**Kick-off: walking spider kit**

Our customer, a consumer brand of science kits, wants a wooden spider robot that a child builds and then watches walk. It sells online and in toy shops to families with children from eight up. The brand owns the box and instructions; we make the kit under contract, 50,000 a year.

What it must do:
- Walk straight ahead on a table or hard floor at 60 mm/s or more. No steering and no payload.
- Lift its feet at least 12 mm, so that it steps over pencils and other clutter.
- Run on 3 V from ordinary household cells, which the family buys, for at least two hours a set.
- Start from any leg position until the supply has sunk to 2.4 V.
- Stay within 140 mm long, 80 mm wide and 110 mm high at every point of its stride, and within 120 g with cells.

Building it:
- About an hour for a child with an adult at hand, using one small cross-head screwdriver. No soldering and no wet glue.
- The working parts should stay in view, since the customer sells the kit as a lesson in mechanics.

Use is indoors and dry. It must pass EN 71-1 and EN IEC 62115 for children over three.

Cost aim: 3 US dollars ex works, boxed, without cells. Treat this as firm; the shop price leaves no room above it.

We are a toy and craft-kit contractor. In house or close by we have printing and packing, plastics moulding, sewing, sheet-metal work, wood and board cutting, die casting, electronics assembly, foam and film converting, spring and wire makers, turned-part shops and the usual catalogue suppliers of motors, switches and fasteners.

Please come back with a layout, the load on the drive, and a list of what needs testing.

---

Sizes run from the drive shaft: forward and back along the floor, or along and square to the sloping deck.

**1. What one step asks of the drive**

The hardest moment is lifting the whole toy. At the 120 g limit that is 1.18 N. It must also restart there at 2.4 V, so this case sizes crank and gear together.

**2. Two moving plates instead of eight jointed legs**

A linkage for each leg gives a natural gait, but every leg then brings several links and pivots. That is too much for an hour's build and 3 dollars. I give the body four fixed legs and hang one inverted-V leg plate outside each side. Each plate moves round a circle without tilting. For half a turn the plates stand and carry the body forward; for the other half the body stands and the plates swing ahead.

Both sides run in phase. In opposite phase only one side would lift at a time, and the toy would roll and drag its other feet. The price is that all the weight comes up at once.

**3. Three shafts, and a 15 mm throw**

Two equal cranks would guide a plate, but when they line up with it, one can fold the wrong way. A third shaft off that line prevents this. The idlers sit 21 mm ahead and 19.5 below the drive shaft, and 45.5 behind and 15.5 below.

- The pads reach 38.5 mm below the pins, and the shaft stands at 37.5. A 15 mm throw lifts the pads 14 mm and the body 16.
- A 10 mm throw lifts the pads only 9 mm and misses the target.
- The step is 2 × 15 × cos 3.8° = 30 mm.

The cells are centred 33 mm behind the drive shaft, and the motor slightly less. The rear pads never come closer than 45.6 mm, so the lifted body does not tip back.

**4. One worm, 40 to 1**

A spur train of this ratio needs extra shafts and wheels. One worm on a 40-tooth wheel does it with two mouldings, and holds the legs still when switched off. Its cost is friction.

- At the mass limit a level crank needs 1.18 × 15 = 17.7 N mm. Friction in the shaft holes, at 0.3 and 1 mm radius, adds about 1, which makes 1.87 N at the wheel's 10 mm pitch radius.
- Dry, with friction 0.3, the motor would need 1.38 N mm for each newton: 2.5 × tan 23.4° for the thread and 0.3 × 1 for thrust on its bush. That is 2.6 N mm.
- So the thread is greased. At friction 0.15 the motor needs 2.5 × tan 14.8° + 0.3 = 0.96 N mm for each newton, or 1.8 N mm.
- A high-torque 130-size motor (2 ohm, 0.1 A free, 2.94 N mm per further ampere) gives (2.4 / 2.55 − 0.1) × 2.94 = 2.5 N mm on tired cells, which add 0.55 ohm with their contacts, and 3.4 on fresh ones.

At 30 to 1 the greased thread would still need 18.7 / 7.5 × 0.96 = 2.4 N mm, too close to 2.5. At 60 to 1 the rated 5,800 rpm gives 97 turns a minute and 48 mm/s, so the speed target would hang on a lighter load. At 40 to 1 it is 145 turns and 72 mm/s.

The wheel has straight teeth, 1.4 mm wide. The thread slants 0.14 mm across that width, which equals the backlash cut into the pair. A 3 mm wheel would need 0.30 mm.

**5. Plywood holds the mesh**

The motor lies along the deck, trapped between two bulkheads. Its nose enters a round hole and its tail a flatted one, which takes the torque; both are 0.05 mm tight. The bulkheads' tabs have no play along their slots, so the slots set the worm's height. The drive shaft runs in 2.2 mm holes and the idlers in 2.3.

Bushes would last longer. At these speeds and about 1 N, the cost aim decides for 2 mm steel shafts in bare plywood.

**6. Cells set the width**

At about 0.3 A and roughly 1 Ah down to 1.2 V each, two AA cells should give three hours. AAA cells have less than half of that and would miss two hours. Side by side, the AA cells fit a stock holder 31.6 mm wide, so the side plates stand 32 mm apart. End to end they need over 100 mm of holder, while the deck over the motor is only 43.5 mm long.

Outside each 2.5 mm side plate come a 10.9 mm crank, the leg plate, a 3 mm collar, end play and the pin's tip. The total is 72.6 mm. The deck rises 26° to the front.

**7. Cranks that cannot be fitted out of time**

Each shaft end has a flat, and each crank a matching socket, so all six cranks point the same way. One moulding serves all six places, and one collar serves eight. The idlers get their drive through the leg plates.

Collar bores and crank hubs are 1.9 ±0.05 mm, because on the drive shaft they grip plain rod. The wheel has its own knurl in the middle.

**8. Feet**

Foam pads, 9 mm across and 3 thick, grip smooth tables. They are centred on the soles, where the front cranks pass them by about 1 mm.

**Making**
- Seven plates: 2.5 mm plywood, laser-cut, holes and slots first. One sheet thickness and no dies serve the cost aim.
- Wheel in acetal, worm in PA6, cranks in PP, collars in HDPE: injection moulded. Worm and cranks need two side slides for their bores.
- Shafts and pins: C10C wire, cut, pointed, knurled and nickel-plated; flats ground on the shafts.
- Pads and eye tape die-cut from foam, eye backs and pupils from PVC; eye domes thermoformed and heat-sealed by the supplier.
- Two push blocks for the box, not in the model yet: beech, 35 × 20 × 18 mm, sawn. The hub rests on the face 10 mm from one end; 15 mm further on, a hole 9 mm across and 10 deep takes the pin, which stands 7.8 mm beyond the hub.

**Bought**
- Motor with long knurled shaft, leads and plug.
- Holder with slide switch and socket, both poles under a cover.
- Eight washer-head screws, 2.3 mm.
- Sachet of food-grade grease that suits plastics, also missing from the model.

**Assembly**
1. Push the front bulkhead on the motor, press on the worm to its stop, and add the rear bulkhead. Lay the leads in its notches.
2. Screw the holder to the deck.
3. Press wheel and two collars on the drive shaft.
4. Stand drive shaft, motor and deck in one side plate, add the other, and drive six screws into the slit tabs.
5. Pass the idlers through. Press pins into cranks on the bench, since pressing them in later would bend the shafts. An adult pushes each crank on: one block lies on the table under the shaft's far end, or under the crank already there, and the other pushes on the hub, with the pins in the blocks' holes. Fit leg plates and collars. Whether the collars' push bends the shafts too is still to be worked out; if so, their bores must open.
6. Stick on pads and eyes. Dab the grease on the worm's thread from the front, only now, since greasy fingers would spoil the adhesive and the press fits. Plug in the motor, and clip in the cells.

For service, cells and plug come out by hand, and six screws release the side plates once leg plates and cranks are drawn off.

**Check**
- Straight walk at 60 mm/s: 72 worked out at rated load; to be tested.
- Foot lift 12 mm: met, 14 at the pads and 16 at the body.
- Supply 3 V: met, 2 × 1.5 V in series. Two hours: to be tested.
- Start at 2.4 V: 2.5 N mm against 1.6 at the estimated mass and 1.8 at the limit, with the thread greased and friction in the shaft holes counted. If the family forgets the grease, the estimated mass needs 2.3, which is thin, and at the limit's 2.6 the toy sticks, so we must ask the brand to make greasing its own step. The sums leave out one friction, to be worked out before release: on a level crank the free idlers bear no weight, and steady the body only by pushing along their cranks. To be tested, also that the legs still hold when switched off.
- Size: met. The longest pose is 122 mm, or 125 over the loop of the leads, the width 72.6, and the height 97 with the body lifted.
- Mass 120 g: estimated at 105 g; to be weighed.
- One hour, one screwdriver: no solder or wet glue; time to be tested. A crank may need 90 to 120 N to push on, which is an adult's job. The bare pin beside the hub could stab a hand that slips, so the build needs, besides the screwdriver, two wooden blocks, which come in the box, one to push on the hub and one to back the shaft's far end, both hollowed to keep hands off the pins, at some cost to the 3 dollars. That is more than one screwdriver: the customer must agree to it, or the hubs need an easier fit.
- Mechanism in view: met, the cranks from the side, worm and wheel from the front and below.
- EN 71-1 and EN IEC 62115: to be tested, above all the open wheel and the gaps round the cranks, which need guards if they pinch, and the stalled motor's heat, 1.25² × 2 = 3.1 W with no fuse, which must be added if the motor gets too hot.
- Cost: not costed; this must be done, blocks and grease included, before release. Bare plywood bearings, one worm stage and the shared crank and collar serve it.

Weak spots still open: forcing the legs round by hand can damage the thin wheel, which calls for a slipping hub; the holder's screws bite in only 2.5 mm of plywood, and need a thicker deck if they pull out; the shaft holes will wear, and need bushes if the mesh suffers; each pad sticks to a sole of just 5.2 × 2.5 mm, which must grow if pads peel.

design.py (build123d, millimetres) builds the pieces and their assembly, and ends with product, the parts list, where each made piece names the folder of its shop programs. Its other words: bodies: what moves as one, the first standing still; joins: how the copies of a body hold; joints: a tree, each at 0 in the pose drawn; holds_by: the pair that keeps a setting, or hand, or load; stops: copies that meet at the end of a range; loops: pins that close a linkage; couples: gears, screws, belts and cables; cables: drawn only; order: each copy with the way it comes from, and how far; show: about six seconds of the product at work; slack: loose by nature, but captive; yearly: how many are made in a year; spec: the ratings, loads, sizes and flows of such a product; drives: what moves each axis; balances: it walks, flies, swims or balances; tolerances: datums, sizes and fits that matter, by piece.

FILE: design.py
"""Wooden walking spider kit. One motor turns three cranked shafts through a worm; the cranks carry two leg plates round a circle.

x runs across, the spider walks toward -y. "Floor" sizes are (y, z) from the drive shaft;
"deck" sizes are (back, up) from the drive shaft, along and square to the sloping deck.
"""
from math import acos, asin, cos, degrees, pi, radians, sin, tan

from build123d import *


# Body
PLY = 2.5
INSIDE = 32  # between the side plates
TILT = 26  # the deck rises toward the front
SHAFT_HEIGHT = 37.5
SHAFTS = {"drive": (0, 0), "front": (-21, -19.5), "rear": (45.5, -15.5)}  # floor; one triangle for all four plates
RUN_HOLE, DRIVE_HOLE = 2.3, 2.2  # the drive shaft runs closer in the side plates, to hold the mesh
LEG_SLOPE = 45
FRONT_EDGE_Z, CROTCH_SLOPE = 9.5, 42.5  # the front leg's edge above the drive shaft, and the slope of its other edge
FRONT_FOOT_Y, REAR_FOOT_Y, FOOT_R = -33.3, 63, 4
TOE_SLOPE, TOE_R = -38, 3.5
TOP, BELLY = 28.5, -1.5  # deck
BACK_KNEE, BACK_SLOPE = (60, 7.5), 50  # deck
HIND_TOP_SLOPE, HIND_UNDER_SLOPE = -47, -35
SHOULDER_R, CROTCH_R, BLEND_R, KNEE_R = 5, 8, 40, 2
BODY_HALF = INSIDE / 2 + PLY

# Gearing: module 0.5, single-start worm, 40:1
MODULE, TEETH, PRESSURE_ANGLE = 0.5, 40, 20
THINNING = 0.07  # off each tooth and off the thread, for backlash
GEAR_FACE, GEAR_HUB_D, GEAR_HUB_LENGTH, GEAR_HUB_R = 1.4, 4.5, 4, 0.5
WORM_D, WORM_LENGTH, WORM_FRONT, WORM_RECESS = 6, 11, -1.5, 0.5
LEAD = pi * MODULE
MOTOR_UP = MODULE * TEETH / 2 + WORM_D / 2 - MODULE  # pitch circles touch; running play opens the mesh by 0.17, which leaves a contact ratio of 1.5

# Motor: standard 130 size with a long shaft, knurled under the worm; it comes with its leads and plug
MOTOR_D, MOTOR_FLATS, CAN_LENGTH, CAP_LENGTH = 20, 15, 20, 5
NOSE_D, NOSE_LENGTH = 6.15, 1.7
TAIL_D, TAIL_LENGTH, TAIL_FLAT = 10, 2.3, 4
MOTOR_SHAFT_OUT = 17  # reaches past the mesh, and the worm seats on its end
TERMINAL_X, TERMINAL_UP, TERMINAL_BACK = 4.5, 8.6, 22.5
MOTOR_LENGTH = CAN_LENGTH + CAP_LENGTH

# Cross plates (deck)
BULKHEAD_HEIGHT, BULKHEAD_TAB = 20, 11
FRONT_BULKHEAD = 14
MOTOR_FACE = FRONT_BULKHEAD + PLY
REAR_BULKHEAD = MOTOR_FACE + MOTOR_LENGTH
WORM_REAR = MOTOR_FACE - WORM_FRONT - WORM_LENGTH  # from the motor's face
WORM_SOCKET = MOTOR_SHAFT_OUT - WORM_REAR
SEAT_GRIP = 0.05  # the motor's nose and tail are pushed into their seats
WIRE_D, LEAD_NOTCH = 1.2, (3, 1.1)  # the deck pinches each lead in its notch, which relieves the terminals
DECK_UNDER = MOTOR_UP + BULKHEAD_HEIGHT / 2
DECK_FRONT, DECK_REAR = 0.5, REAR_BULKHEAD + PLY
DECK_TAB_AT, DECK_TAB = 31, 13
SLOT_PLAY = 0.2  # but none along the bulkheads' slots, whose slit tabs set the worm's height
TAB_SHORT = 0.3  # tabs end under the surface, so that the screws squeeze the side plates

# Washer-head tapping screws; the side screws bite into a slit in each tab
SCREW_D, SCREW_PITCH, SIDE_SCREW, HOLDER_SCREW = 2.3, 0.9, 6, 5
WASHER_D, WASHER_HEIGHT, HEAD_D, HEAD_HEIGHT = 5.4, 0.4, 4, 1.6
SLIT, SLIT_DEPTH, PILOT = 1.8, 7, 1.8

# Shafts and cranks
ROD_D, ROD_CHAMFER = 2, 0.2
PRESS_BORE = 1.95  # on a knurl
GRIP_BORE, GRIP_BAND = 1.9, 0.05  # collars and crank hubs, which must also hold on the drive shaft's plain rod
SHAFT_LENGTH, PIN_LENGTH = 50, 12
FLAT_AT, FLAT_LENGTH = 0.6, 6.5  # flats at both ends of a shaft time the cranks
KNURL_LENGTH, KNURL_FROM_END = 2.6, 2
END_PLAY = 0.3
THROW = 15
SOCKET_D, HUB_LENGTH, PIN_BOSS_LENGTH = 5, 9.7, 6.4
ARM_D, ARM_AT, ARM_OVERHANG = 4.4, 7, 2.6
PIN_SOCKET = 5.4
LEAD_IN, EDGE_R = 0.3, 0.3
CRANK_END_R, CRANK_BLEND = 1, 1
COLLAR_D, COLLAR_LENGTH = 5, 3
LEG_GAP = 60  # between the leg plates
CRANK_X = BODY_HALF + END_PLAY
CRANK_WIDTH = LEG_GAP / 2 - END_PLAY - CRANK_X
SHAFT_SOCKET = SHAFT_LENGTH / 2 - CRANK_X
INNER_COLLAR_X = INSIDE / 2 - END_PLAY - COLLAR_LENGTH
# Middles of the straight knurls, which are rolled in line and drawn plain
PIN_KNURLS, IDLER_KNURLS = ([end * (length / 2 - KNURL_FROM_END) for end in (-1, 1)] for length in (PIN_LENGTH, SHAFT_LENGTH))
DRIVE_KNURLS = [0]  # gear and inner collars slide on over plain rod, and the gear bites on its own knurl only

# Leg plates (floor, from the drive crank's pin)
LEG_APEX, LEG_WIDTH, SOLE_Z = (13.5, 21.5), 10, -35.5
APEX_R, ARCH_R, LEG_TOE_R, HEEL_R = 10, 10, 3, 4
PAD_D, PAD_HEIGHT = 9, 3
LEG_REACH = (LEG_APEX[1] - SOLE_Z) / tan(radians(LEG_SLOPE))
SOLE_TOE = LEG_REACH - LEG_TOE_R / tan(radians(LEG_SLOPE / 2))  # the ends of a sole's flat, from the apex
SOLE_HEEL = LEG_REACH - LEG_WIDTH / sin(radians(LEG_SLOPE)) + HEEL_R * tan(radians(LEG_SLOPE / 2))
PADS_Y = [LEG_APEX[0] + end * (SOLE_TOE + SOLE_HEEL) / 2 for end in (-1, 1)]  # centred on the soles, where the front cranks pass them by over 1
CRANK_ANGLE = degrees(asin((PAD_HEIGHT - SOLE_Z - SHAFT_HEIGHT) / THROW))

# Battery holder: a stock unit for two IEC R6 (AA) cells, with slide switch and socket; heights are from its underside
CELL_D, CELL_LENGTH, CELL_PIP_D, CELL_PIP = 14.3, 50.3, 5.1, 1.2
HOLDER_WIDTH, HOLDER_LENGTH, HOLDER_HEIGHT, HOLDER_AT, HOLDER_R = 31.6, 58, 13.7, 20.5, 1.5
HOLDER_FLOOR, HOLDER_WALL, CLIP_WALL = 1, 1.2, 0.9
CELL_X, CELL_UP = 7.6, HOLDER_FLOOR + CELL_D / 2
SIDE_HEIGHT, NOTCH, NOTCH_R, CLIP_LENGTH = 7, 16, 1, 17
MOUTH, CATCH_ANGLE, CLIP_LEAD_IN = 13.2, 16, 25  # each cell, 13.7 to 14.5 across, snaps in between its two clips and the middle rib's catch
END_RIB, END_RIB_LENGTH = 0.6, 3
HOLDER_SCREW_PITCH, HOLDER_SCREW_HOLE = 30, 2.5
HOLDER_INSIDE = HOLDER_LENGTH / 2 - HOLDER_WALL
BED_R = HOLDER_WIDTH / 2 - CLIP_WALL - CELL_X

# The holder's contacts, on hollow rivets that are rolled over; sizes are (across, up) on an end wall, seen from outside
PLUS, MINUS = (-CELL_X, CELL_UP), (CELL_X, CELL_UP)
STRIP, STRIP_WIDTH, TRACK = 0.3, 4, 1.2
RIVET_D, RIVET_WALL, RIVET_RIM_D, RIVET_RIM, RIVET_HEAD_D, RIVET_HEAD = 2, 0.2, 3.6, 0.4, 5, 1
SPRING_WIRE, SPRING_D, SPRING_TIP_D, SPRING_FREE = 0.5, 7, 4.5, 8
CONTACT_GRIP = HOLDER_WALL + STRIP
SPRING_GRIP = CONTACT_GRIP + SPRING_WIRE  # the eyelet clamps the spring's eye as well
SPRING_FITTED = 2 * HOLDER_INSIDE - STRIP - RIVET_HEAD - CELL_LENGTH

# Switch and socket, on the rear wall under a cover that shuts in both poles
COVER, COVER_UP, COVER_WALL, COVER_R = (23, 12, 6), 6.5, 1, 3
SWITCH_CASE, SWITCH_WALL, SWITCH_TRAVEL, SWITCH_PLAY = (10, 4.5, 4.7), 0.7, 3, 0.1
KNOB, KNOB_PROUD, SLIDER_FOOT = 2.5, 2.5, (5, 1.5)
SWITCH_UP, SWITCH_OUT = COVER_UP + COVER[1] / 2 - COVER_WALL - SWITCH_CASE[1] / 2, STRIP + SWITCH_CASE[2] / 2
SOCKET, SOCKET_UP, SOCKET_WALL, SOCKET_FLOOR = (5.9, 4.5, 6), 4, 0.6, 1.2  # JST PH, two pins
POLE_PITCH, POLE_PIN, POLE_PIN_HEIGHT = 2, 0.5, 4.6
PLUG_GRIP, PLUG_KEY, PLUG_PLAY = 2, 1.2, 0.1
PLUG_CONTACT, PLUG_CONTACT_LENGTH, PLUG_PINCH = 1.3, 5, 0.05
POLES = [(side * POLE_PITCH / 2, SOCKET_UP) for side in (-1, 1)]  # plus, minus

# Eyes
EYE_D, EYE_X, EYE_UP, EYE_BACK = 19.5, 9.9, 7.8, 0.5
FILM, DOME_D, DOME_HEIGHT, DOME_CROWN, DOME_R, DOME_DRAFT = 0.35, 17, 3.8, 0.8, 1.5, 8
PUPIL_D, PUPIL = 11, 0.3
TAPE_D, TAPE_HOLE, TAPE = 10.4, 4, 1.5  # a ring round the rivet's rim

ON_END = (Align.CENTER, Align.CENTER, Align.MIN)


def polar(length, angle):
    return Vector(length * cos(radians(angle)), length * sin(radians(angle)))


def from_deck(back, up):
    """Floor sizes of a point that is given along the deck."""
    return polar(back, -TILT) + polar(up, 90 - TILT)


def rounded_outline(edges):
    """A face from its straight edges in turn: (a point on the edge, its slope, the radius to the next edge)."""
    corners = []
    for (p, a, radius), (q, b, _) in zip(edges, edges[1:] + edges[:1]):
        along = (Vector(q) - Vector(p)).cross(polar(1, b)).Z / sin(radians(b - a))
        corners.append((Vector(p) + polar(along, a), radius))
    with BuildSketch() as outline:
        Polygon(*[point for point, _ in corners], align=None)
        for point, radius in corners:
            fillet(outline.vertices().sort_by_distance(point)[0], radius)
    return outline.sketch


def make_side_plate():
    front_foot, rear_foot = (Vector(y, FOOT_R - SHAFT_HEIGHT) for y in (FRONT_FOOT_Y, REAR_FOOT_Y))
    knee = from_deck(*BACK_KNEE)
    outline = rounded_outline([
        ((0, FRONT_EDGE_Z), LEG_SLOPE, TOE_R),
        (front_foot + polar(FOOT_R, TOE_SLOPE - 90), TOE_SLOPE, FOOT_R),
        (front_foot + polar(FOOT_R, CROTCH_SLOPE - 90), CROTCH_SLOPE, CROTCH_R),
        (from_deck(0, BELLY), -TILT, BLEND_R),
        (rear_foot + polar(FOOT_R, HIND_UNDER_SLOPE - 90), HIND_UNDER_SLOPE, FOOT_R),
        (rear_foot + polar(FOOT_R, HIND_TOP_SLOPE), HIND_TOP_SLOPE + 90, TOE_R),
        (knee, HIND_TOP_SLOPE, KNEE_R),
        (knee, -BACK_SLOPE - TILT, SHOULDER_R),
        (from_deck(0, TOP), -TILT, SHOULDER_R),
    ])
    with BuildPart() as plate:
        with BuildSketch():
            add(outline)
            with Locations(SHAFTS["drive"]):
                Circle(DRIVE_HOLE / 2, mode=Mode.SUBTRACT)
            with Locations(SHAFTS["front"], SHAFTS["rear"]):
                Circle(RUN_HOLE / 2, mode=Mode.SUBTRACT)
            with Locations(*[from_deck(at + PLY / 2, MOTOR_UP) for at in (FRONT_BULKHEAD, REAR_BULKHEAD)]):
                Rectangle(PLY + SLOT_PLAY, BULKHEAD_TAB, rotation=-TILT, mode=Mode.SUBTRACT)
            with Locations(from_deck(DECK_TAB_AT, DECK_UNDER + PLY / 2)):
                Rectangle(DECK_TAB + SLOT_PLAY, PLY + SLOT_PLAY, rotation=-TILT, mode=Mode.SUBTRACT)
        extrude(amount=PLY)
    return plate.part


def make_leg_plate():
    apex = Vector(LEG_APEX)
    arch = apex - (0, LEG_WIDTH / cos(radians(LEG_SLOPE)))
    outline = rounded_outline([
        (apex, LEG_SLOPE, LEG_TOE_R),
        ((0, SOLE_Z), 0, HEEL_R),
        (arch, LEG_SLOPE, ARCH_R),
        (arch, -LEG_SLOPE, HEEL_R),
        ((0, SOLE_Z), 0, LEG_TOE_R),
        (apex, -LEG_SLOPE, APEX_R),
    ])
    with BuildPart() as plate:
        with BuildSketch():
            add(outline)
            with Locations(*SHAFTS.values()):
                Circle(RUN_HOLE / 2, mode=Mode.SUBTRACT)
        extrude(amount=PLY)
    return plate.part


def tabbed_blank(length, middle, tab, tab_at):
    """A cross plate with a slit tab on each side."""
    with BuildSketch() as blank:
        with Locations((0, middle)):
            Rectangle(INSIDE, length)
        with Locations((0, tab_at)):
            Rectangle(2 * (BODY_HALF - TAB_SHORT), tab)
        with Locations((-BODY_HALF, tab_at), (BODY_HALF, tab_at)):
            Rectangle(2 * SLIT_DEPTH, SLIT, mode=Mode.SUBTRACT)
    return blank.sketch


def make_deck():
    blank = tabbed_blank(DECK_REAR - DECK_FRONT, (DECK_FRONT + DECK_REAR) / 2, DECK_TAB, DECK_TAB_AT)
    with BuildPart() as deck:
        with BuildSketch():
            add(blank)
            with Locations((0, HOLDER_AT)), GridLocations(0, HOLDER_SCREW_PITCH, 1, 2):
                Circle(PILOT / 2, mode=Mode.SUBTRACT)
        extrude(amount=PLY)
    return deck.part


def make_front_bulkhead():
    blank = tabbed_blank(BULKHEAD_HEIGHT, 0, BULKHEAD_TAB, 0)
    with BuildPart() as bulkhead:
        with BuildSketch():
            add(blank)
            Circle((NOSE_D - SEAT_GRIP) / 2, mode=Mode.SUBTRACT)  # takes the nose of a 130 motor
        extrude(amount=PLY)
    return bulkhead.part


def flatted(diameter, flat):
    """A circle with a flat on its +y side."""
    with BuildSketch() as section:
        Circle(diameter / 2)
        split(bisect_by=Plane.XZ.offset(-flat))
    return section.sketch


def make_rear_bulkhead():
    blank = tabbed_blank(BULKHEAD_HEIGHT, 0, BULKHEAD_TAB, 0)
    seat = flatted(TAIL_D - SEAT_GRIP, TAIL_FLAT - SEAT_GRIP / 2)
    with BuildPart() as bulkhead:
        with BuildSketch():
            add(blank)
            add(seat, mode=Mode.SUBTRACT)  # the flat on a 130 motor's tail takes its torque
            with Locations((0, BULKHEAD_HEIGHT / 2)), GridLocations(2 * TERMINAL_X, 0, 2, 1):
                Rectangle(*LEAD_NOTCH, align=(Align.CENTER, Align.MAX), mode=Mode.SUBTRACT)
        extrude(amount=PLY)
    return bulkhead.part


def make_gear():
    pitch_r = MODULE * TEETH / 2
    root_r, tip_r, base_r = pitch_r - 1.25 * MODULE, pitch_r + MODULE, pitch_r * cos(radians(PRESSURE_ANGLE))

    def flank(r, side):
        involute = lambda at: tan(acos(base_r / at)) - acos(base_r / at)
        return polar(r, side * degrees((LEAD / 2 - THINNING) / (2 * pitch_r) + involute(pitch_r) - involute(max(r, base_r))))

    with BuildSketch() as tooth:
        with BuildLine():
            for side in (-1, 1):
                ThreePointArc(*[flank(r, side) for r in (root_r, pitch_r, tip_r)])
            ThreePointArc(flank(tip_r, -1), (tip_r, 0), flank(tip_r, 1))
            Line(flank(root_r, -1), flank(root_r, 1))
        make_face()
    with BuildPart() as gear:
        with BuildSketch():
            Circle(root_r)
            with PolarLocations(0, TEETH):
                add(tooth.sketch)
        extrude(amount=GEAR_FACE / 2, both=True)
        Cylinder(GEAR_HUB_D / 2, GEAR_HUB_LENGTH)
        fillet(gear.edges().filter_by(GeomType.CIRCLE).filter_by(lambda edge: edge.is_closed).filter_by_position(Axis.Z, -GEAR_FACE, GEAR_FACE), GEAR_HUB_R)
        Hole(PRESS_BORE / 2)
        chamfer(gear.edges().group_by(Axis.Z)[0].sort_by(SortBy.RADIUS)[0], LEAD_IN)
    return gear.part


def make_worm():
    """Right-handed; z runs forward from its rear face, and the gear lies toward -y."""
    pitch_r = WORM_D / 2 - MODULE
    half_gap = lambda r: (LEAD / 2 + THINNING) / 2 + (r - pitch_r) * tan(radians(PRESSURE_ANGLE))
    root_r, clear_r = pitch_r - 1.25 * MODULE, WORM_D / 2 + 0.1
    start = (WORM_LENGTH + WORM_FRONT - 0.75 * LEAD) % LEAD - 2 * LEAD
    with BuildPart() as groove:
        with BuildLine():
            Helix(LEAD, LEAD, pitch_r)
        with BuildSketch(Plane.XZ):
            Polygon((root_r, -half_gap(root_r)), (clear_r, -half_gap(clear_r)), (clear_r, half_gap(clear_r)), (root_r, half_gap(root_r)), align=None)
        sweep(is_frenet=True)
    with BuildPart() as worm:
        Cylinder(WORM_D / 2, WORM_LENGTH, rotation=(0, 0, 45), align=ON_END)
        for turn in range(int(WORM_LENGTH / LEAD) + 3):
            with Locations((0, 0, start + turn * LEAD)):
                add(groove.part, mode=Mode.SUBTRACT)
        Cylinder(PRESS_BORE / 2, WORM_SOCKET, align=ON_END, mode=Mode.SUBTRACT)
        Cone(PRESS_BORE / 2 + LEAD_IN, PRESS_BORE / 2, LEAD_IN, align=ON_END, mode=Mode.SUBTRACT)
        with Locations((0, 0, WORM_LENGTH - WORM_RECESS)):
            Cylinder(PRESS_BORE / 2, WORM_RECESS, align=ON_END, mode=Mode.SUBTRACT)
    return worm.part


def make_crank():
    """The shaft enters along +x at the origin; the pin lies THROW along +y and leaves toward +x."""
    hub_mouth = Plane.YZ
    pin_mouth = Plane((CRANK_WIDTH, THROW, 0), x_dir=(0, 1, 0), z_dir=(-1, 0, 0))
    keyed = flatted(GRIP_BORE, FLAT_AT)
    with BuildPart() as arm:
        with Locations((ARM_AT, THROW / 2)):
            Cylinder(ARM_D / 2, THROW + 2 * ARM_OVERHANG, rotation=(90, 0, 0))
        fillet(arm.edges().filter_by(GeomType.CIRCLE), CRANK_END_R)
    with BuildPart() as crank:
        for mouth, length in ((hub_mouth, HUB_LENGTH), (pin_mouth, PIN_BOSS_LENGTH)):
            with Locations(mouth):
                Cylinder(SOCKET_D / 2, length, align=ON_END)
        rims = crank.edges().filter_by(GeomType.CIRCLE).sort_by(Axis.X)
        fillet(rims[1:3], CRANK_END_R)
        fillet([rims[0], rims[3]], EDGE_R)
        add(arm.part)
        fillet(crank.edges().filter_by(GeomType.BSPLINE).filter_by_position(Axis.Y, 0, THROW), CRANK_BLEND)
        with BuildSketch(hub_mouth):
            add(keyed, rotation=-90)
        extrude(amount=SHAFT_SOCKET, mode=Mode.SUBTRACT)
        with Locations(pin_mouth):
            Cylinder(PRESS_BORE / 2, PIN_SOCKET, align=ON_END, mode=Mode.SUBTRACT)
        with Locations(hub_mouth, pin_mouth):
            Cone(PRESS_BORE / 2 + LEAD_IN, FLAT_AT - 0.1, PRESS_BORE / 2 + LEAD_IN - FLAT_AT + 0.1, align=ON_END, mode=Mode.SUBTRACT)
    return crank.part


def make_collar():
    with BuildPart() as collar:
        Cylinder(COLLAR_D / 2, COLLAR_LENGTH, align=ON_END)
        fillet(collar.edges().group_by(Axis.Z)[-1], EDGE_R)
        Hole(GRIP_BORE / 2)
        chamfer(collar.edges().group_by(Axis.Z)[0].sort_by(SortBy.RADIUS)[0], LEAD_IN)
    return collar.part


def rod(length):
    """Along z, about its middle."""
    with BuildPart() as blank:
        Cylinder(ROD_D / 2, length)
        chamfer(blank.edges().filter_by(GeomType.CIRCLE), ROD_CHAMFER)
    return blank.part


def make_crank_pin():
    return rod(PIN_LENGTH)


def make_idler_shaft():
    blank = rod(SHAFT_LENGTH)
    with BuildPart() as shaft:
        add(blank)
        with Locations(*[(FLAT_AT + ROD_D / 2, 0, end * SHAFT_LENGTH / 2) for end in (-1, 1)]):
            Box(ROD_D, ROD_D, 2 * FLAT_LENGTH, mode=Mode.SUBTRACT)
    return shaft.part


def make_drive_shaft():
    """An idler shaft that is knurled in the middle, for the gear, and not at its ends."""
    return make_idler_shaft()


def make_foot_pad():
    with BuildPart() as pad:
        Cylinder(PAD_D / 2, PAD_HEIGHT, align=ON_END)
    return pad.part


def make_eye_back():
    with BuildPart() as back:
        Cylinder(EYE_D / 2, EYE_BACK, align=ON_END)
    return back.part


def make_pupil():
    with BuildPart() as pupil:
        Cylinder(PUPIL_D / 2, PUPIL, align=ON_END)
    return pupil.part


def dome_shape(film):
    """The solid under the dome's inner face, or, with the film's thickness, under its outer face."""
    wall = DOME_HEIGHT - FILM - DOME_CROWN + film
    foot = DOME_D / 2 + film
    shoulder = Vector(foot - wall * tan(radians(DOME_DRAFT)), wall)
    with BuildPart() as dome:
        with BuildSketch(Plane.XZ) as profile:
            with BuildLine():
                Polyline((0, wall + DOME_CROWN), (0, 0), (foot, 0), shoulder)
                TangentArc((0, wall + DOME_CROWN), shoulder, tangent=(1, 0))
            make_face()
            fillet(profile.vertices().sort_by_distance(shoulder)[0], DOME_R + film)
        revolve(axis=Axis.Z)
    return dome.part


def make_eye_dome():
    outer, inner = dome_shape(FILM), dome_shape(0)
    with BuildPart() as dome:
        Cylinder(EYE_D / 2, FILM, align=ON_END)
        add(outer)
        add(inner, mode=Mode.SUBTRACT)
    return dome.part


def make_eye_tape():
    with BuildPart() as tape:
        Cylinder(TAPE_D / 2, TAPE, align=ON_END)
        Hole(TAPE_HOLE / 2)
    return tape.part


# Bought parts. The motor's front face is z = 0, its shaft points to +z, its flats face y; windings, bushes and knurl are not drawn
CAN_WALL, MAGNET, ARMATURE_D, COMMUTATOR_D, MOTOR_BORE = 0.5, 2.6, 13, 3.4, 2.06
ARMATURE_FROM, ARMATURE_LENGTH, BRUSH, BRUSH_WIDTH = 4, 12, 0.3, 1.6


def motor_section(inset=0):
    with BuildSketch() as section:
        Circle(MOTOR_D / 2 - inset)
        Rectangle(MOTOR_D, MOTOR_FLATS - 2 * inset, mode=Mode.INTERSECT)
    return section.sketch


def make_motor_can():
    """Steel can with its two magnets and the nose."""
    outside, inside = motor_section(), motor_section(CAN_WALL)
    with BuildPart() as can:
        extrude(outside, amount=-CAN_LENGTH)
        fillet(can.edges().group_by(Axis.Z)[-1], 0.6)
        with BuildSketch(Plane.XY.offset(-CAN_WALL)):
            add(inside)
        extrude(amount=-CAN_LENGTH, mode=Mode.SUBTRACT)
        with BuildSketch(Plane.XY.offset(-ARMATURE_FROM)):
            add(inside)
            Circle(MOTOR_D / 2 - CAN_WALL - MAGNET, mode=Mode.SUBTRACT)
            Rectangle(MOTOR_D / 3, MOTOR_D, mode=Mode.SUBTRACT)
        extrude(amount=-ARMATURE_LENGTH)
        Cylinder(NOSE_D / 2, NOSE_LENGTH, align=ON_END)
        fillet(can.edges().group_by(Axis.Z)[-1], 0.4)
        Hole(MOTOR_BORE / 2)
    return can.part


def make_motor_brush():
    """One strip, from the solder terminal down to the commutator."""
    rub = COMMUTATOR_D / 2 + BRUSH / 2
    with BuildPart() as brush:
        with BuildSketch():
            with BuildLine():
                FilletPolyline((TERMINAL_X, TERMINAL_UP + 1), (TERMINAL_X, 4), (rub, 2), (rub, -1.5), radius=1)
                offset(amount=BRUSH / 2)
            make_face()
        extrude(amount=BRUSH_WIDTH / 2, both=True)
    return brush.part


BRUSHES = [Pos(0, 0, -TERMINAL_BACK) * Rot(0, turn, 0) for turn in (0, 180)]


def make_motor_cap():
    outside, inside, tail, brush = motor_section(), motor_section(2 * CAN_WALL), flatted(TAIL_D, TAIL_FLAT), make_motor_brush()
    with BuildPart() as cap:
        with BuildSketch(Plane.XY.offset(-CAN_LENGTH)):
            add(outside)
        extrude(amount=-CAP_LENGTH)
        with BuildSketch(Plane.XY.offset(-CAN_LENGTH)):
            add(inside)
        extrude(amount=2 * CAN_WALL - CAP_LENGTH, mode=Mode.SUBTRACT)
        with BuildSketch(Plane.XY.offset(-MOTOR_LENGTH)):
            add(tail)
        extrude(amount=-TAIL_LENGTH)
        Hole(MOTOR_BORE / 2)
        with Locations(*BRUSHES):
            add(brush, mode=Mode.SUBTRACT)
    return cap.part


def make_motor_rotor():
    """Shaft, three-pole armature and commutator."""
    with BuildPart() as rotor:
        with Locations((0, 0, -MOTOR_LENGTH - TAIL_LENGTH)):
            Cylinder(ROD_D / 2, TAIL_LENGTH + MOTOR_LENGTH + MOTOR_SHAFT_OUT, align=ON_END)
        chamfer(rotor.edges().filter_by(GeomType.CIRCLE), ROD_CHAMFER)
        with Locations((0, 0, 2 * CAN_WALL + 0.1 - MOTOR_LENGTH)):
            Cylinder(COMMUTATOR_D / 2, MOTOR_LENGTH - 3 * CAN_WALL - 0.2, align=ON_END)
        with BuildSketch(Plane.XY.offset(-ARMATURE_FROM)):
            Circle(ARMATURE_D / 2)
            with PolarLocations(ARMATURE_D / 2, 3):
                Rectangle(ARMATURE_D / 2, 1.5, mode=Mode.SUBTRACT)
        extrude(amount=-ARMATURE_LENGTH)
    return rotor.part


def washer_head_screw(length):
    with BuildPart() as screw:
        with BuildSketch(Plane.XZ) as profile:
            Polygon((0, -length), (0.3, -length), (SCREW_D / 2, 1.5 - length), (SCREW_D / 2, 0), (WASHER_D / 2, 0), (WASHER_D / 2, WASHER_HEIGHT),
                    (HEAD_D / 2, WASHER_HEIGHT), (HEAD_D / 2, HEAD_HEIGHT), (0, HEAD_HEIGHT), align=None)
            fillet(profile.vertices().sort_by_distance((HEAD_D / 2, HEAD_HEIGHT))[0], 1)
        revolve(axis=Axis.Z)
        for turn in (0, 90):  # cross recess, PH1
            with BuildSketch(Plane.XZ.rotated((0, 0, turn))):
                Polygon((-0.4, 0.2), (0.4, 0.2), (1.3, HEAD_HEIGHT), (-1.3, HEAD_HEIGHT), align=None)
            extrude(amount=0.28, both=True, mode=Mode.SUBTRACT)
    return screw.part


def make_side_screw():
    return washer_head_screw(SIDE_SCREW)


def make_holder_screw():
    return washer_head_screw(HOLDER_SCREW)


def make_holder():
    """The holder's shell; it stands on z = 0 with its front toward -y."""
    outer_r = HOLDER_WIDTH / 2 - CELL_X
    on_bed = lambda angle, radius=BED_R: Vector(CELL_X, CELL_UP) + polar(radius, angle)
    shoulder = on_bed(degrees(asin((HOLDER_HEIGHT - CELL_UP) / outer_r)), outer_r)
    catch, clip_tip = on_bed(180 - CATCH_ANGLE), on_bed(180 - CATCH_ANGLE - 2 * degrees(asin(MOUTH / 2 / BED_R)))
    lead_in = clip_tip + polar(BED_R, 90 - CLIP_LEAD_IN)
    with BuildPart() as holder:
        with BuildSketch(Plane.XZ) as section:
            with BuildLine():
                Polyline((0, 0), (HOLDER_WIDTH / 2, 0), on_bed(0, outer_r))
                RadiusArc(on_bed(0, outer_r), shoulder, -outer_r)
                Line(shoulder, (0, HOLDER_HEIGHT))
                mirror(about=Plane.YZ)
            make_face()
            fillet(section.vertices().group_by(Axis.Y)[0], HOLDER_R)
        extrude(amount=HOLDER_LENGTH / 2, both=True)
        with BuildSketch(Plane.XZ) as bed:
            with BuildLine():
                Polyline((0, HOLDER_FLOOR), (CELL_X + BED_R, HOLDER_FLOOR), on_bed(0))
                RadiusArc(on_bed(0), clip_tip, -BED_R)
                Polyline(clip_tip, lead_in, (0, lead_in.Y))
                mirror(about=Plane.YZ)
            make_face()
            fillet(bed.vertices().group_by(Axis.Y)[0], HOLDER_R - CLIP_WALL)
        extrude(amount=HOLDER_INSIDE, both=True, mode=Mode.SUBTRACT)
        with BuildSketch(Plane.YZ) as notches:  # they free the four clips
            for a, b in ((-NOTCH / 2, NOTCH / 2), (NOTCH / 2 + CLIP_LENGTH, HOLDER_INSIDE)):
                with Locations((a, SIDE_HEIGHT)):
                    Rectangle(b - a, HOLDER_HEIGHT, align=Align.MIN)
            fillet(notches.vertices().group_by(Axis.Y)[0], NOTCH_R)
            mirror(about=Plane.YZ)
        extrude(amount=HOLDER_WIDTH, both=True, mode=Mode.SUBTRACT)
        with BuildSketch(Plane.XZ):  # the middle rib, with a catch for each cell
            with BuildLine():
                foot = on_bed(180 + 2 * CATCH_ANGLE)
                Polyline((0, HOLDER_FLOOR), (foot.X, HOLDER_FLOOR), foot)
                RadiusArc(foot, catch, BED_R)
                Line(catch, (0, catch.Y + catch.X / tan(radians(CLIP_LEAD_IN))))
                mirror(about=Plane.YZ)
            make_face()
        extrude(amount=NOTCH / 2, both=True)
        with Locations((0, HOLDER_INSIDE - END_RIB_LENGTH / 2)):
            Box(END_RIB, END_RIB_LENGTH, HOLDER_HEIGHT, align=ON_END)
        with BuildSketch(Plane.XZ), Locations(PLUS, MINUS):
            Circle(RIVET_D / 2)
        extrude(amount=HOLDER_LENGTH, both=True, mode=Mode.SUBTRACT)
        with GridLocations(0, HOLDER_SCREW_PITCH, 1, 2):
            Hole(HOLDER_SCREW_HOLE / 2)
    return holder.part


def make_link():
    """Joins the two cells in series."""
    with BuildPart() as link:
        with BuildSketch():
            SlotCenterPoint((0, CELL_UP), MINUS, SPRING_D)
            with Locations(PLUS, MINUS):
                Circle(RIVET_D / 2, mode=Mode.SUBTRACT)
        extrude(amount=STRIP)
    return link.part


def conductor(*path):
    """A flat track on the rear wall, with an eye where it meets a rivet and a pin where it meets the socket."""
    with BuildPart() as strip:
        with BuildSketch():
            for a, b in zip(path, path[1:]):
                SlotCenterPoint((Vector(a) + Vector(b)) / 2, b, TRACK)
            if path[0] in (PLUS, MINUS):
                with Locations(path[0]):
                    Circle(STRIP_WIDTH / 2)
                    Circle(RIVET_D / 2, mode=Mode.SUBTRACT)
        extrude(amount=STRIP)
        if path[-1] in POLES:
            with Locations(path[-1]):
                Box(POLE_PIN, POLE_PIN, STRIP + POLE_PIN_HEIGHT, align=ON_END)
    return strip.part


def make_plus_strip():
    return conductor(PLUS, (POLES[0][0] - SWITCH_TRAVEL, CELL_UP))


def make_switched_strip():
    return conductor((POLES[0][0], CELL_UP), POLES[0])


def make_minus_strip():
    return conductor(MINUS, (CELL_X, SOCKET_UP), POLES[1])


def hollow_rivet(grip, head_d, head):
    """Its rolled rim stands on z = 0, and its head lies a grip below."""
    with BuildPart() as rivet:
        with BuildSketch(Plane.XZ) as profile:
            Polygon((0, RIVET_RIM), (RIVET_RIM_D / 2, RIVET_RIM), (RIVET_RIM_D / 2, 0), (RIVET_D / 2, 0), (RIVET_D / 2, -grip),
                    (head_d / 2, -grip), (head_d / 2, -grip - head), (0, -grip - head), align=None)
            fillet(profile.vertices().sort_by_distance((RIVET_RIM_D / 2, RIVET_RIM))[0], 0.75 * RIVET_RIM)
            fillet(profile.vertices().sort_by_distance((head_d / 2, -grip - head))[0], 0.75 * head)
        revolve(axis=Axis.Z)
        Hole(RIVET_D / 2 - RIVET_WALL)
    return rivet.part


def make_contact_rivet():
    """Its head meets a cell's plus."""
    return hollow_rivet(CONTACT_GRIP, RIVET_HEAD_D, RIVET_HEAD)


def make_spring_eyelet():
    return hollow_rivet(SPRING_GRIP, RIVET_RIM_D, RIVET_RIM)


def make_cell_spring():
    """A conical coil whose first turn winds in to an eye under the eyelet's head; drawn as a shell of its fitted length"""
    with BuildPart() as spring:
        Cone(SPRING_D / 2, SPRING_TIP_D / 2, SPRING_FITTED, align=ON_END)
        with BuildSketch(Plane.XZ):
            Polygon((0, SPRING_WIRE), (SPRING_D / 2 - 1.5 * SPRING_WIRE, SPRING_WIRE), (SPRING_TIP_D / 2 - SPRING_WIRE, SPRING_FITTED), (0, SPRING_FITTED), align=None)
        revolve(axis=Axis.Z, mode=Mode.SUBTRACT)
        Hole(RIVET_D / 2)
    return spring.part


SWITCH_TOP = Plane((0, SWITCH_UP + SWITCH_CASE[1] / 2, SWITCH_OUT), x_dir=(1, 0, 0), z_dir=(0, 1, 0))
KNOB_SLOT = (KNOB + SWITCH_TRAVEL, KNOB + SWITCH_PLAY)


def make_switch_cover():
    width, height, depth = COVER
    with BuildPart() as cover:
        with BuildSketch(), Locations((0, COVER_UP)):
            RectangleRounded(width, height, COVER_R)
        extrude(amount=depth)
        fillet(cover.edges().group_by(Axis.Z)[-1], COVER_WALL)
        with BuildSketch(), Locations((0, COVER_UP)):
            RectangleRounded(width - 2 * COVER_WALL, height - 2 * COVER_WALL, COVER_R - COVER_WALL)
        extrude(amount=depth - COVER_WALL, mode=Mode.SUBTRACT)
        with Locations((0, SOCKET_UP, STRIP)):
            Box(*SOCKET, align=ON_END, mode=Mode.SUBTRACT)
        with BuildSketch(SWITCH_TOP):
            Rectangle(KNOB_SLOT[0] + 2 * SWITCH_PLAY, KNOB_SLOT[1] + 2 * SWITCH_PLAY)
        extrude(amount=COVER_WALL, mode=Mode.SUBTRACT)
    return cover.part


def make_switch_case():
    """Stands on the plus strip and the switched strip; its contacts and detents are not drawn"""
    with BuildPart() as case:
        with Locations((0, SWITCH_UP, SWITCH_OUT)):
            Box(*SWITCH_CASE)
        with BuildSketch(SWITCH_TOP):
            Rectangle(*KNOB_SLOT)
        extrude(amount=-SWITCH_WALL, mode=Mode.SUBTRACT)
        with BuildSketch(SWITCH_TOP.offset(-SWITCH_WALL)):
            Rectangle(SLIDER_FOOT[0] + SWITCH_TRAVEL + SWITCH_PLAY, KNOB_SLOT[1])
        extrude(amount=-SLIDER_FOOT[1] - SWITCH_PLAY, mode=Mode.SUBTRACT)
    return case.part


def make_switch_slider():
    with BuildPart() as slider:
        with BuildSketch(SWITCH_TOP.offset(-SWITCH_WALL - SWITCH_PLAY / 2)), Locations((-SWITCH_TRAVEL / 2, 0)):
            Rectangle(SLIDER_FOOT[0], KNOB)
        extrude(amount=-SLIDER_FOOT[1])
        with BuildSketch(SWITCH_TOP.offset(COVER_WALL + KNOB_PROUD)), Locations((-SWITCH_TRAVEL / 2, 0)):
            Rectangle(KNOB, KNOB)
        extrude(amount=-KNOB_PROUD - COVER_WALL - SWITCH_WALL - SWITCH_PLAY)
        fillet(slider.edges().group_by(Axis.Y)[-1], EDGE_R)
    return slider.part


def plug_section(play=0):
    """The plug's nose, with the rib that keys it."""
    with BuildSketch() as section:
        Rectangle(SOCKET[0] - 2 * SOCKET_WALL - play, SOCKET[1] - 2 * SOCKET_WALL - play)
        Rectangle(PLUG_KEY - play, SOCKET[1] / 2, align=(Align.CENTER, Align.MIN))
    return section.sketch


def make_socket():
    mouth = plug_section()
    with BuildPart() as socket:
        Box(*SOCKET, align=ON_END)
        with BuildSketch(Plane.XY.offset(SOCKET_FLOOR)):
            add(mouth)
        extrude(amount=SOCKET[2], mode=Mode.SUBTRACT)
        with GridLocations(POLE_PITCH, 0, 2, 1):
            Box(POLE_PIN, POLE_PIN, SOCKET_FLOOR, align=ON_END, mode=Mode.SUBTRACT)
    return socket.part


def make_plug():
    """Its nose stands on z = 0."""
    nose, depth = plug_section(PLUG_PLAY), SOCKET[2] - SOCKET_FLOOR
    with BuildPart() as plug:
        extrude(nose, amount=depth)
        chamfer(plug.edges().group_by(Axis.Z)[0], LEAD_IN)
        with Locations((0, 0, depth)):
            Box(*SOCKET[:2], PLUG_GRIP, align=ON_END)
        with GridLocations(POLE_PITCH, 0, 2, 1):
            Box(PLUG_CONTACT, PLUG_CONTACT, depth + PLUG_GRIP, align=ON_END, mode=Mode.SUBTRACT)
    return plug.part


def make_plug_contact():
    """Crimped on a lead, and sprung on the socket's pin."""
    with BuildPart() as contact:
        Box(PLUG_CONTACT, PLUG_CONTACT, PLUG_CONTACT_LENGTH, align=ON_END)
        Box(POLE_PIN - PLUG_PINCH, POLE_PIN - PLUG_PINCH, POLE_PIN_HEIGHT - SOCKET_FLOOR + PLUG_PLAY, align=ON_END, mode=Mode.SUBTRACT)
    return contact.part


def make_cell():
    with BuildPart() as cell:
        Cylinder(CELL_D / 2, CELL_LENGTH - CELL_PIP, align=ON_END)
        fillet(cell.edges().filter_by(GeomType.CIRCLE), 0.5)
        Cylinder(CELL_PIP_D / 2, CELL_LENGTH, align=ON_END)
    return cell.part

# Places
FLOOR = Pos(0, 0, SHAFT_HEIGHT)
DECK = FLOOR * Rot(-TILT, 0, 0)
ACROSS = Plane.YZ.location  # a piece's x, y, z along the product's y, z, x
FORWARD = Rot(90, 0, 0)  # a piece's z along the deck
MOTOR = DECK * Pos(0, MOTOR_FACE, MOTOR_UP) * FORWARD
HOLDER = DECK * Pos(0, HOLDER_AT, DECK_UNDER + PLY)
AXLES = [FLOOR * Pos(0, y, z) * Rot(CRANK_ANGLE, 0, 0) for y, z in SHAFTS.values()]
LEGS = FLOOR * Pos(0, *tuple(polar(THROW, CRANK_ANGLE))[:2])
SIDES = (Rot(0, 180, 0), Rot(0, 0, 0))  # the -x side, then the +x side
OUTWARD = Rot(0, 90, 0)
SIDE_SCREWS = [(FRONT_BULKHEAD + PLY / 2, MOTOR_UP), (REAR_BULKHEAD + PLY / 2, MOTOR_UP), (DECK_TAB_AT, DECK_UNDER + PLY / 2)]
PIN_X = CRANK_X + CRANK_WIDTH - PIN_SOCKET + PIN_LENGTH / 2
EYES = [HOLDER * Pos(x, -HOLDER_LENGTH / 2 - TAPE, EYE_UP) * FORWARD for x in (-EYE_X, EYE_X)]
PUPIL_DROP = (DOME_D - PUPIL_D) / 2 - PUPIL * tan(radians(DOME_DRAFT))
FRONT_WALL, REAR_WALL = (HOLDER * Rot(0, 0, turn) * Pos(0, -HOLDER_LENGTH / 2, 0) * FORWARD for turn in (0, 180))  # the holder's ends: across, up, out
RIMS = (FRONT_WALL, REAR_WALL * Pos(0, 0, STRIP))  # where the rivets are rolled over
PLUG = REAR_WALL * Pos(0, SOCKET_UP, STRIP + SOCKET_FLOOR)


if __name__ == "__main__":
    side_plate, leg_plate, crank, collar, pin, idler, pad = make_side_plate(), make_leg_plate(), make_crank(), make_collar(), make_crank_pin(), make_idler_shaft(), make_foot_pad()
    side_screw, holder_screw, contact_rivet, eyelet, spring, cell = make_side_screw(), make_holder_screw(), make_contact_rivet(), make_spring_eyelet(), make_cell_spring(), make_cell()
    eye_back, eye_dome, pupil, tape, brush, plug_contact = make_eye_back(), make_eye_dome(), make_pupil(), make_eye_tape(), make_motor_brush(), make_plug_contact()
    assembly = Compound(children=[
        *[FLOOR * Pos(x, 0, 0) * ACROSS * side_plate for x in (-BODY_HALF, INSIDE / 2)],  # Side plate
        DECK * Pos(0, 0, DECK_UNDER) * make_deck(),  # Deck-1
        MOTOR * make_front_bulkhead(),  # Front bulkhead-1
        MOTOR * Pos(0, 0, -MOTOR_LENGTH - PLY) * make_rear_bulkhead(),  # Rear bulkhead-1
        *[DECK * Pos(0, *at) * side * Pos(BODY_HALF, 0, 0) * OUTWARD * side_screw for side in SIDES for at in SIDE_SCREWS],  # Side screw
        MOTOR * make_motor_can(),  # Motor can-1
        MOTOR * make_motor_cap(),  # Motor cap-1
        *[MOTOR * place * brush for place in BRUSHES],  # Motor brush
        MOTOR * make_motor_rotor(),  # Motor rotor-1
        MOTOR * Pos(0, 0, WORM_REAR) * make_worm(),  # Worm-1
        DECK * ACROSS * make_gear(),  # Gear-1
        AXLES[0] * ACROSS * make_drive_shaft(),  # Drive shaft-1
        *[axle * ACROSS * idler for axle in AXLES[1:]],  # Idler shaft
        *[axle * side * Pos(CRANK_X, 0, 0) * crank for side in SIDES for axle in AXLES],  # Crank
        *[axle * side * Pos(PIN_X, THROW, 0) * OUTWARD * pin for side in SIDES for axle in AXLES],  # Crank pin
        *[axle * side * Pos(LEG_GAP / 2 + PLY + END_PLAY, THROW, 0) * OUTWARD * collar for side in SIDES for axle in AXLES],  # Collar
        *[AXLES[0] * side * Pos(INNER_COLLAR_X, 0, 0) * OUTWARD * collar for side in SIDES],  # Collar
        *[LEGS * Pos(x, 0, 0) * ACROSS * leg_plate for x in (-LEG_GAP / 2 - PLY, LEG_GAP / 2)],  # Leg plate
        *[LEGS * Pos(side * (LEG_GAP + PLY) / 2, y, SOLE_Z - PAD_HEIGHT) * pad for side in (-1, 1) for y in PADS_Y],  # Foot pad
        HOLDER * make_holder(),  # Holder-1
        *[HOLDER * Pos(0, end * HOLDER_SCREW_PITCH / 2, HOLDER_FLOOR) * holder_screw for end in (-1, 1)],  # Holder screw
        FRONT_WALL * Pos(0, 0, -CONTACT_GRIP) * make_link(),  # Link-1
        *[rim * Pos(*PLUS) * contact_rivet for rim in RIMS],  # Contact rivet
        *[rim * Pos(*MINUS) * eyelet for rim in RIMS],  # Spring eyelet
        *[rim * Pos(*MINUS, -CONTACT_GRIP) * Rot(180, 0, 0) * spring for rim in RIMS],  # Cell spring
        REAR_WALL * make_plus_strip(),  # Plus strip-1
        REAR_WALL * make_switched_strip(),  # Switched strip-1
        REAR_WALL * make_minus_strip(),  # Minus strip-1
        REAR_WALL * make_switch_case(),  # Switch case-1
        REAR_WALL * make_switch_slider(),  # Switch slider-1
        REAR_WALL * make_switch_cover(),  # Switch cover-1
        REAR_WALL * Pos(0, SOCKET_UP, STRIP) * make_socket(),  # Socket-1
        PLUG * make_plug(),  # Plug-1
        *[PLUG * Pos(x, 0, 0) * plug_contact for x, _ in POLES],  # Plug contact
        *[rim * Pos(*PLUS, -CONTACT_GRIP - RIVET_HEAD - CELL_LENGTH) * cell for rim in reversed(RIMS)],  # Cell
        *[FRONT_WALL * Pos(*at) * tape for at in (PLUS, MINUS)],  # Eye tape
        *[eye * eye_back for eye in EYES],  # Eye back
        *[eye * Pos(0, -PUPIL_DROP, EYE_BACK) * pupil for eye in EYES],  # Pupil
        *[eye * Pos(0, 0, EYE_BACK) * eye_dome for eye in EYES],  # Eye dome
    ])


def point(place, *at):
    return list((place * Pos(*at)).position)


def way(place, *along):
    return list((place * Pos(*along)).position - place.position)


LEAD_UP = DECK_UNDER - WIRE_D / 2
LEAD_LOOP, LEAD_LOOP_R = 5, 5  # slack behind the plug, to pull it out


def lead(side, colour):
    """From its contact in the plug, round a loop and through the rear bulkhead's notch, to a motor terminal."""
    pole, terminal = side * POLE_PITCH / 2, side * TERMINAL_X
    crimp = HOLDER_AT + HOLDER_LENGTH / 2 + STRIP + SOCKET_FLOOR + PLUG_CONTACT_LENGTH
    loop, top = crimp + LEAD_LOOP, DECK_UNDER + PLY + SOCKET_UP
    back, down, ahead = (0, 1, 0), (0, 0, -1), (0, -1, 0)
    route = [((pole, crimp, top), back), ((pole, loop, top), back), ((pole, loop + LEAD_LOOP_R, top - LEAD_LOOP_R), down), ((pole, loop, top - 2 * LEAD_LOOP_R), ahead),
             ((terminal, DECK_REAR + WIRE_D, LEAD_UP), ahead), ((terminal, MOTOR_FACE + TERMINAL_BACK + BRUSH_WIDTH / 2, LEAD_UP), ahead)]
    return {"d": WIRE_D, "finish": colour, "through": [["frame", point(DECK, *at), way(DECK, *along)] for at, along in route]}


def copies(name, *numbers):
    return [f"{name}-{n}" for n in numbers]


def made(folder, material, finish, **more):
    return {"folder": folder, "material": material, "finish": finish, **more}


def screw(length):
    return {"bought": f"washer-head cross-recess tapping screw {SCREW_D} x {length}", "material": "steel", "finish": "nickel",
            "threads": [{"male": True, "d": SCREW_D, "pitch": -SCREW_PITCH, "from": [0, 0, 0], "to": [0, 0, -length]}]}


def unit(name):
    """Gives the parts of one bought unit."""
    return lambda material, finish, grams: {"bought": name, "material": material, "finish": finish, "grams": grams}


motor = unit("130 brushed DC motor, high-torque, 3 V 0.5 A, 9100 rpm free, 1.5 A and 4.1 mN m stalled, long knurled shaft, with 26 AWG leads")
holder = unit(f"2 x AA battery holder with covered slide switch (2 A, detent at both ends, 3 N to move) and JST PH socket; conical springs {SPRING_FREE} free, 1 N/mm")
plug = unit("JST PHR-2 plug 2 A, crimped on the leads")


def step(names, source=None, travel=0):
    return {"put": names, **({"from": source, "travel": travel} if source else {})}


X, MINUS_X = [1, 0, 0], [-1, 0, 0]
AHEAD, BEHIND, ABOVE = way(DECK, 0, -1, 0), way(DECK, 0, 1, 0), way(DECK, 0, 0, 1)
SHAFT_JOINTS = ("crank", "front idler", "rear idler")
SHAFT_BODIES = ("drive crankshaft", "front crankshaft", "rear crankshaft")
SHAFT_COPIES = ("Drive shaft-1", "Idler shaft-1", "Idler shaft-2")
LEG_BODIES = {"right legs": -1, "left legs": 1}
LEG_X = (LEG_GAP + PLY) / 2

product = {
    "name": "Wooden walking spider robot kit",
    "yearly": 50000,
    "pieces": {
        "Side plate": made("side_plate", "plywood", "birch plywood"),
        "Leg plate": made("leg_plate", "plywood", "birch plywood"),
        "Deck": made("deck", "plywood", "birch plywood"),
        "Front bulkhead": made("front_bulkhead", "plywood", "birch plywood"),
        "Rear bulkhead": made("rear_bulkhead", "plywood", "birch plywood"),
        "Gear": made("gear", "acetal (POM)", "white plastic"),
        "Worm": made("worm", "PA6", "white plastic"),
        "Crank": made("crank", "PP", "white plastic"),
        "Collar": made("collar", "HDPE", "#f58a1e plastic"),
        "Drive shaft": made("drive_shaft", "cold-heading steel C10C", "nickel"),
        "Idler shaft": made("idler_shaft", "cold-heading steel C10C", "nickel"),
        "Crank pin": made("crank_pin", "cold-heading steel C10C", "nickel"),
        "Foot pad": made("foot_pad", "foam", "black foam"),
        "Eye tape": made("eye_tape", "foam", "white foam"),
        "Eye back": made("eye_back", "PVC", "white plastic"),
        "Pupil": made("pupil", "PVC", "black plastic"),
        "Eye dome": made("eye_dome", "PVC", "clear"),
        "Motor can": motor("steel", "zinc steel", 9.5),
        "Motor cap": motor("PA6", "#d8431c plastic", 1.2),
        "Motor brush": motor("phosphor bronze", "brass", 0.05),
        "Motor rotor": motor("steel", "steel", 6.2),
        "Side screw": screw(SIDE_SCREW),
        "Holder screw": screw(HOLDER_SCREW),
        "Holder": holder("ABS", "black plastic", 4.2),
        "Link": holder("steel", "nickel", 0.3),
        "Contact rivet": holder("brass", "nickel", 0.15),
        "Spring eyelet": holder("brass", "nickel", 0.07),
        "Cell spring": holder("spring steel", "nickel", 0.15),
        "Plus strip": holder("brass", "tin", 0.03),
        "Switched strip": holder("brass", "tin", 0.03),
        "Minus strip": holder("brass", "tin", 0.06),
        "Switch case": holder("PA6", "black plastic", 0.3),
        "Switch slider": holder("acetal (POM)", "black plastic", 0.07),
        "Switch cover": holder("ABS", "black plastic", 0.5),
        "Socket": holder("PA6", "white plastic", 0.09),
        "Plug": plug("PA6", "white plastic", 0.12),
        "Plug contact": plug("phosphor bronze", "tin", 0.03),
        "Cell": {"bought": "CELL AA", "grams": 23},
    },
    "bodies": {
        "frame": ["Side plate-1"],
        "drive crankshaft": ["Drive shaft-1", "Gear-1", *copies("Crank", 1, 4), *copies("Crank pin", 1, 4), *copies("Collar", 1, 4, 7, 8)],
        "front crankshaft": ["Idler shaft-1", *copies("Crank", 2, 5), *copies("Crank pin", 2, 5), *copies("Collar", 2, 5)],
        "rear crankshaft": ["Idler shaft-2", *copies("Crank", 3, 6), *copies("Crank pin", 3, 6), *copies("Collar", 3, 6)],
        "right legs": ["Leg plate-1", *copies("Foot pad", 1, 2)],
        "left legs": ["Leg plate-2", *copies("Foot pad", 3, 4)],
        "rotor": ["Motor rotor-1", "Worm-1"],
        "slider": ["Switch slider-1"],
        **{f"pupil {n}": [f"Pupil-{n}"] for n in (1, 2)},
    },
    "joins": [
        ["Worm-1", "Motor rotor-1", "press"],
        ["Motor can-1", "Front bulkhead-1", "press"],
        ["Motor cap-1", "Rear bulkhead-1", "press"],
        *[[name, "Drive shaft-1", "press"] for name in ("Gear-1", "Collar-7", "Collar-8")],
        *[[f"Crank-{n + 1}", SHAFT_COPIES[n % 3], "press"] for n in range(6)],
        *[[f"{name}-{n}", f"Crank pin-{n}", "press"] for n in range(1, 7) for name in ("Crank", "Collar")],
        *[[f"Foot pad-{n + 1}", f"Leg plate-{n // 2 + 1}", "glue"] for n in range(4)],
        ["Plug contact-1", "Switched strip-1", "press"],
        ["Plug contact-2", "Minus strip-1", "press"],
        *[[f"Cell-{n}", "Holder-1", "snap"] for n in (1, 2)],
        *[[f"Eye tape-{n}", other, "glue"] for n in (1, 2) for other in ("Holder-1", f"Eye back-{n}")],
        *[[f"Eye dome-{n}", f"Eye back-{n}", "weld"] for n in (1, 2)],  # heat-sealed round the rim
    ],
    "joints": [
        *[{"name": name, "type": "hinge", "on": "frame", "moves": body, "at": point(axle, 0, 0, 0), "axis": X} for name, body, axle in zip(SHAFT_JOINTS, SHAFT_BODIES, AXLES)],
        *[{"name": body[:-1] + " pin", "type": "hinge", "on": SHAFT_BODIES[0], "moves": body, "at": point(AXLES[0], side * LEG_X, THROW, 0), "axis": X} for body, side in LEG_BODIES.items()],
        {"name": "motor", "type": "hinge", "on": "frame", "moves": "rotor", "at": point(MOTOR, 0, 0, 0), "axis": AHEAD},
        {"name": "switch", "type": "slide", "on": "frame", "moves": "slider", "at": point(REAR_WALL, 0, SWITCH_UP, SWITCH_OUT), "axis": MINUS_X,
         "range": [0, SWITCH_TRAVEL], "holds_by": ["Switch case-1", "Switch slider-1"]},
        # A pupil is free all round in its dome
        *[{"name": f"pupil {n}", "type": "slide", "on": "frame", "moves": f"pupil {n}", "at": point(eye, 0, -PUPIL_DROP, EYE_BACK), "axis": ABOVE,
           "range": [0, 2 * PUPIL_DROP], "slack": True} for n, eye in enumerate(EYES, 1)],
    ],
    "stops": [{"joint": "switch", "at": at, "between": ["Switch slider-1", "Switch case-1"]} for at in (0, SWITCH_TRAVEL)],
    "loops": [{"between": [legs, body], "at": point(axle, side * LEG_X, THROW, 0), "axis": X} for legs, side in LEG_BODIES.items() for body, axle in zip(SHAFT_BODIES[1:], AXLES[1:])],
    "couples": [{"follows": "crank", "drive": "motor", "ratio": -1 / TEETH, "between": ["Gear-1", "Worm-1"]}],
    # The motor has 2 ohm, draws 0.1 A free and gives 2.94 N mm for each further ampere: 1.2 N mm at its rated 0.5 A and 5800 rpm.
    # Cells, contacts and leads add 0.4 ohm, so it starts with 3.4 N mm on fresh cells, and with 2.5 N mm at 2.4 V and 0.55 ohm.
    # Lifting the body on a level crank asks 15 N mm: with a dry worm (friction 0.3), its thrust and the bushes, that is 2.1 N mm at the motor,
    # for a moment in each turn. The cranks average about 180 rpm.
    "drives": [{"joint": "motor", "by": ["Motor can-1", "Motor rotor-1"], "rated": 0.0012, "peak": 0.0034, "speed": 5800 * 6}],
    "balances": True,
    # One rail: 3 V from two AA cells in series; 0.3 A walking, 0.8 A in the lift and 1.25 A stalled. Switch, plug and leads bear 2 A.
    # There is no driver, brake, sensor or fuse (alkaline cells, with both poles under the switch cover); the slide switch is the stop.
    # Cell 1 plus, rivet, plus strip, switch, switched strip, plug, red lead, motor, black lead, plug, minus strip, eyelet, spring, cell 2, rivet, link, spring, cell 1 minus.
    "cables": [lead(1, "red plastic"), lead(-1, "black plastic")],
    # The buyer solders nothing: the motor's leads are laid in their notches before the deck covers them, and plugged into the holder at the end.
    "order": [
        {"group": "motor", "steps": [
            step(["Motor can-1", "Motor cap-1", "Motor rotor-1", *copies("Motor brush", 1, 2)]),
            step(["Front bulkhead-1"], AHEAD, 20),
            step(["Worm-1"], AHEAD, 12),
            step(["Rear bulkhead-1"], BEHIND, 6)]},
        {"group": "deck", "steps": [
            step([*[f"{name}-1" for name in ("Holder", "Link", "Plus strip", "Switched strip", "Minus strip", "Switch case", "Switch slider", "Switch cover", "Socket")],
                  *copies("Contact rivet", 1, 2), *copies("Spring eyelet", 1, 2), *copies("Cell spring", 1, 2)]),
            step(["Deck-1"], way(DECK, 0, 0, -1), 5),
            step(copies("Holder screw", 1, 2), ABOVE, 20)]},
        {"group": "drive shaft", "steps": [
            step(["Drive shaft-1"]),
            step(["Gear-1"], X, 30),
            step(["Collar-7"], MINUS_X, 15),
            step(["Collar-8"], X, 15)]},
        step(["Side plate-1"]),
        step(["@drive shaft"], X, 12),
        step(["@motor"], X, 25),
        step(["@deck"], X, 8),
        step(["Side plate-2"], X, 12),
        step(copies("Side screw", 4, 5, 6), X, 10),
        step(copies("Side screw", 1, 2, 3), MINUS_X, 10),
        step(copies("Idler shaft", 1, 2), X, 50),
        # Pins go into their cranks on the bench: pressed in afterwards they would bend the shafts.
        *[move for n, out in enumerate([MINUS_X] * 3 + [X] * 3, 1) for move in (
            {"group": f"crank {n}", "steps": [step([f"Crank-{n}"]), step([f"Crank pin-{n}"], out, 10)]},
            step([f"@crank {n}"], out, 10))],
        *[move for first, out in ((1, MINUS_X), (4, X)) for move in (
            step([f"Leg plate-{first // 3 + 1}"], out, 10),
            step(copies("Collar", first, first + 1, first + 2), out, 6))],
        step(copies("Foot pad", 1, 2, 3, 4), [0, 0, -1], 5),
        step(copies("Eye tape", 1, 2), AHEAD, 5),
        *[move for n in (1, 2) for move in (
            {"group": f"eye {n}", "steps": [step([f"Eye back-{n}"]), step([f"Pupil-{n}"], AHEAD, 5), step([f"Eye dome-{n}"], AHEAD, 5)]},
            step([f"@eye {n}"], AHEAD, 8))],
        step(["Plug-1", *copies("Plug contact", 1, 2)], BEHIND, 8),
        *[step([f"Cell-{n}"], way(DECK, inward, 0, 1), 18) for n, inward in ((1, -0.16), (2, 0.16))],
    ],
    "show": [
        {"move": {"switch": SWITCH_TRAVEL}, "seconds": 0.5},
        {"move": {"switch": 0}, "seconds": 0.5},
        {"move": {"motor": -5 * 360 * TEETH}, "seconds": 5, "steady": True},
    ],
    "tolerances": {piece: {"features": [{"at": at, "size": [-GRIP_BAND, GRIP_BAND]}]}
                   for piece, at in (("Collar", [GRIP_BORE / 2, 0, COLLAR_LENGTH / 2]), ("Crank", [SHAFT_SOCKET / 2, -GRIP_BORE / 2, 0]))},
    "spec": {
        "size": [None, 120, None],
        "grams": 105,
        "volts": 3,
    },
}
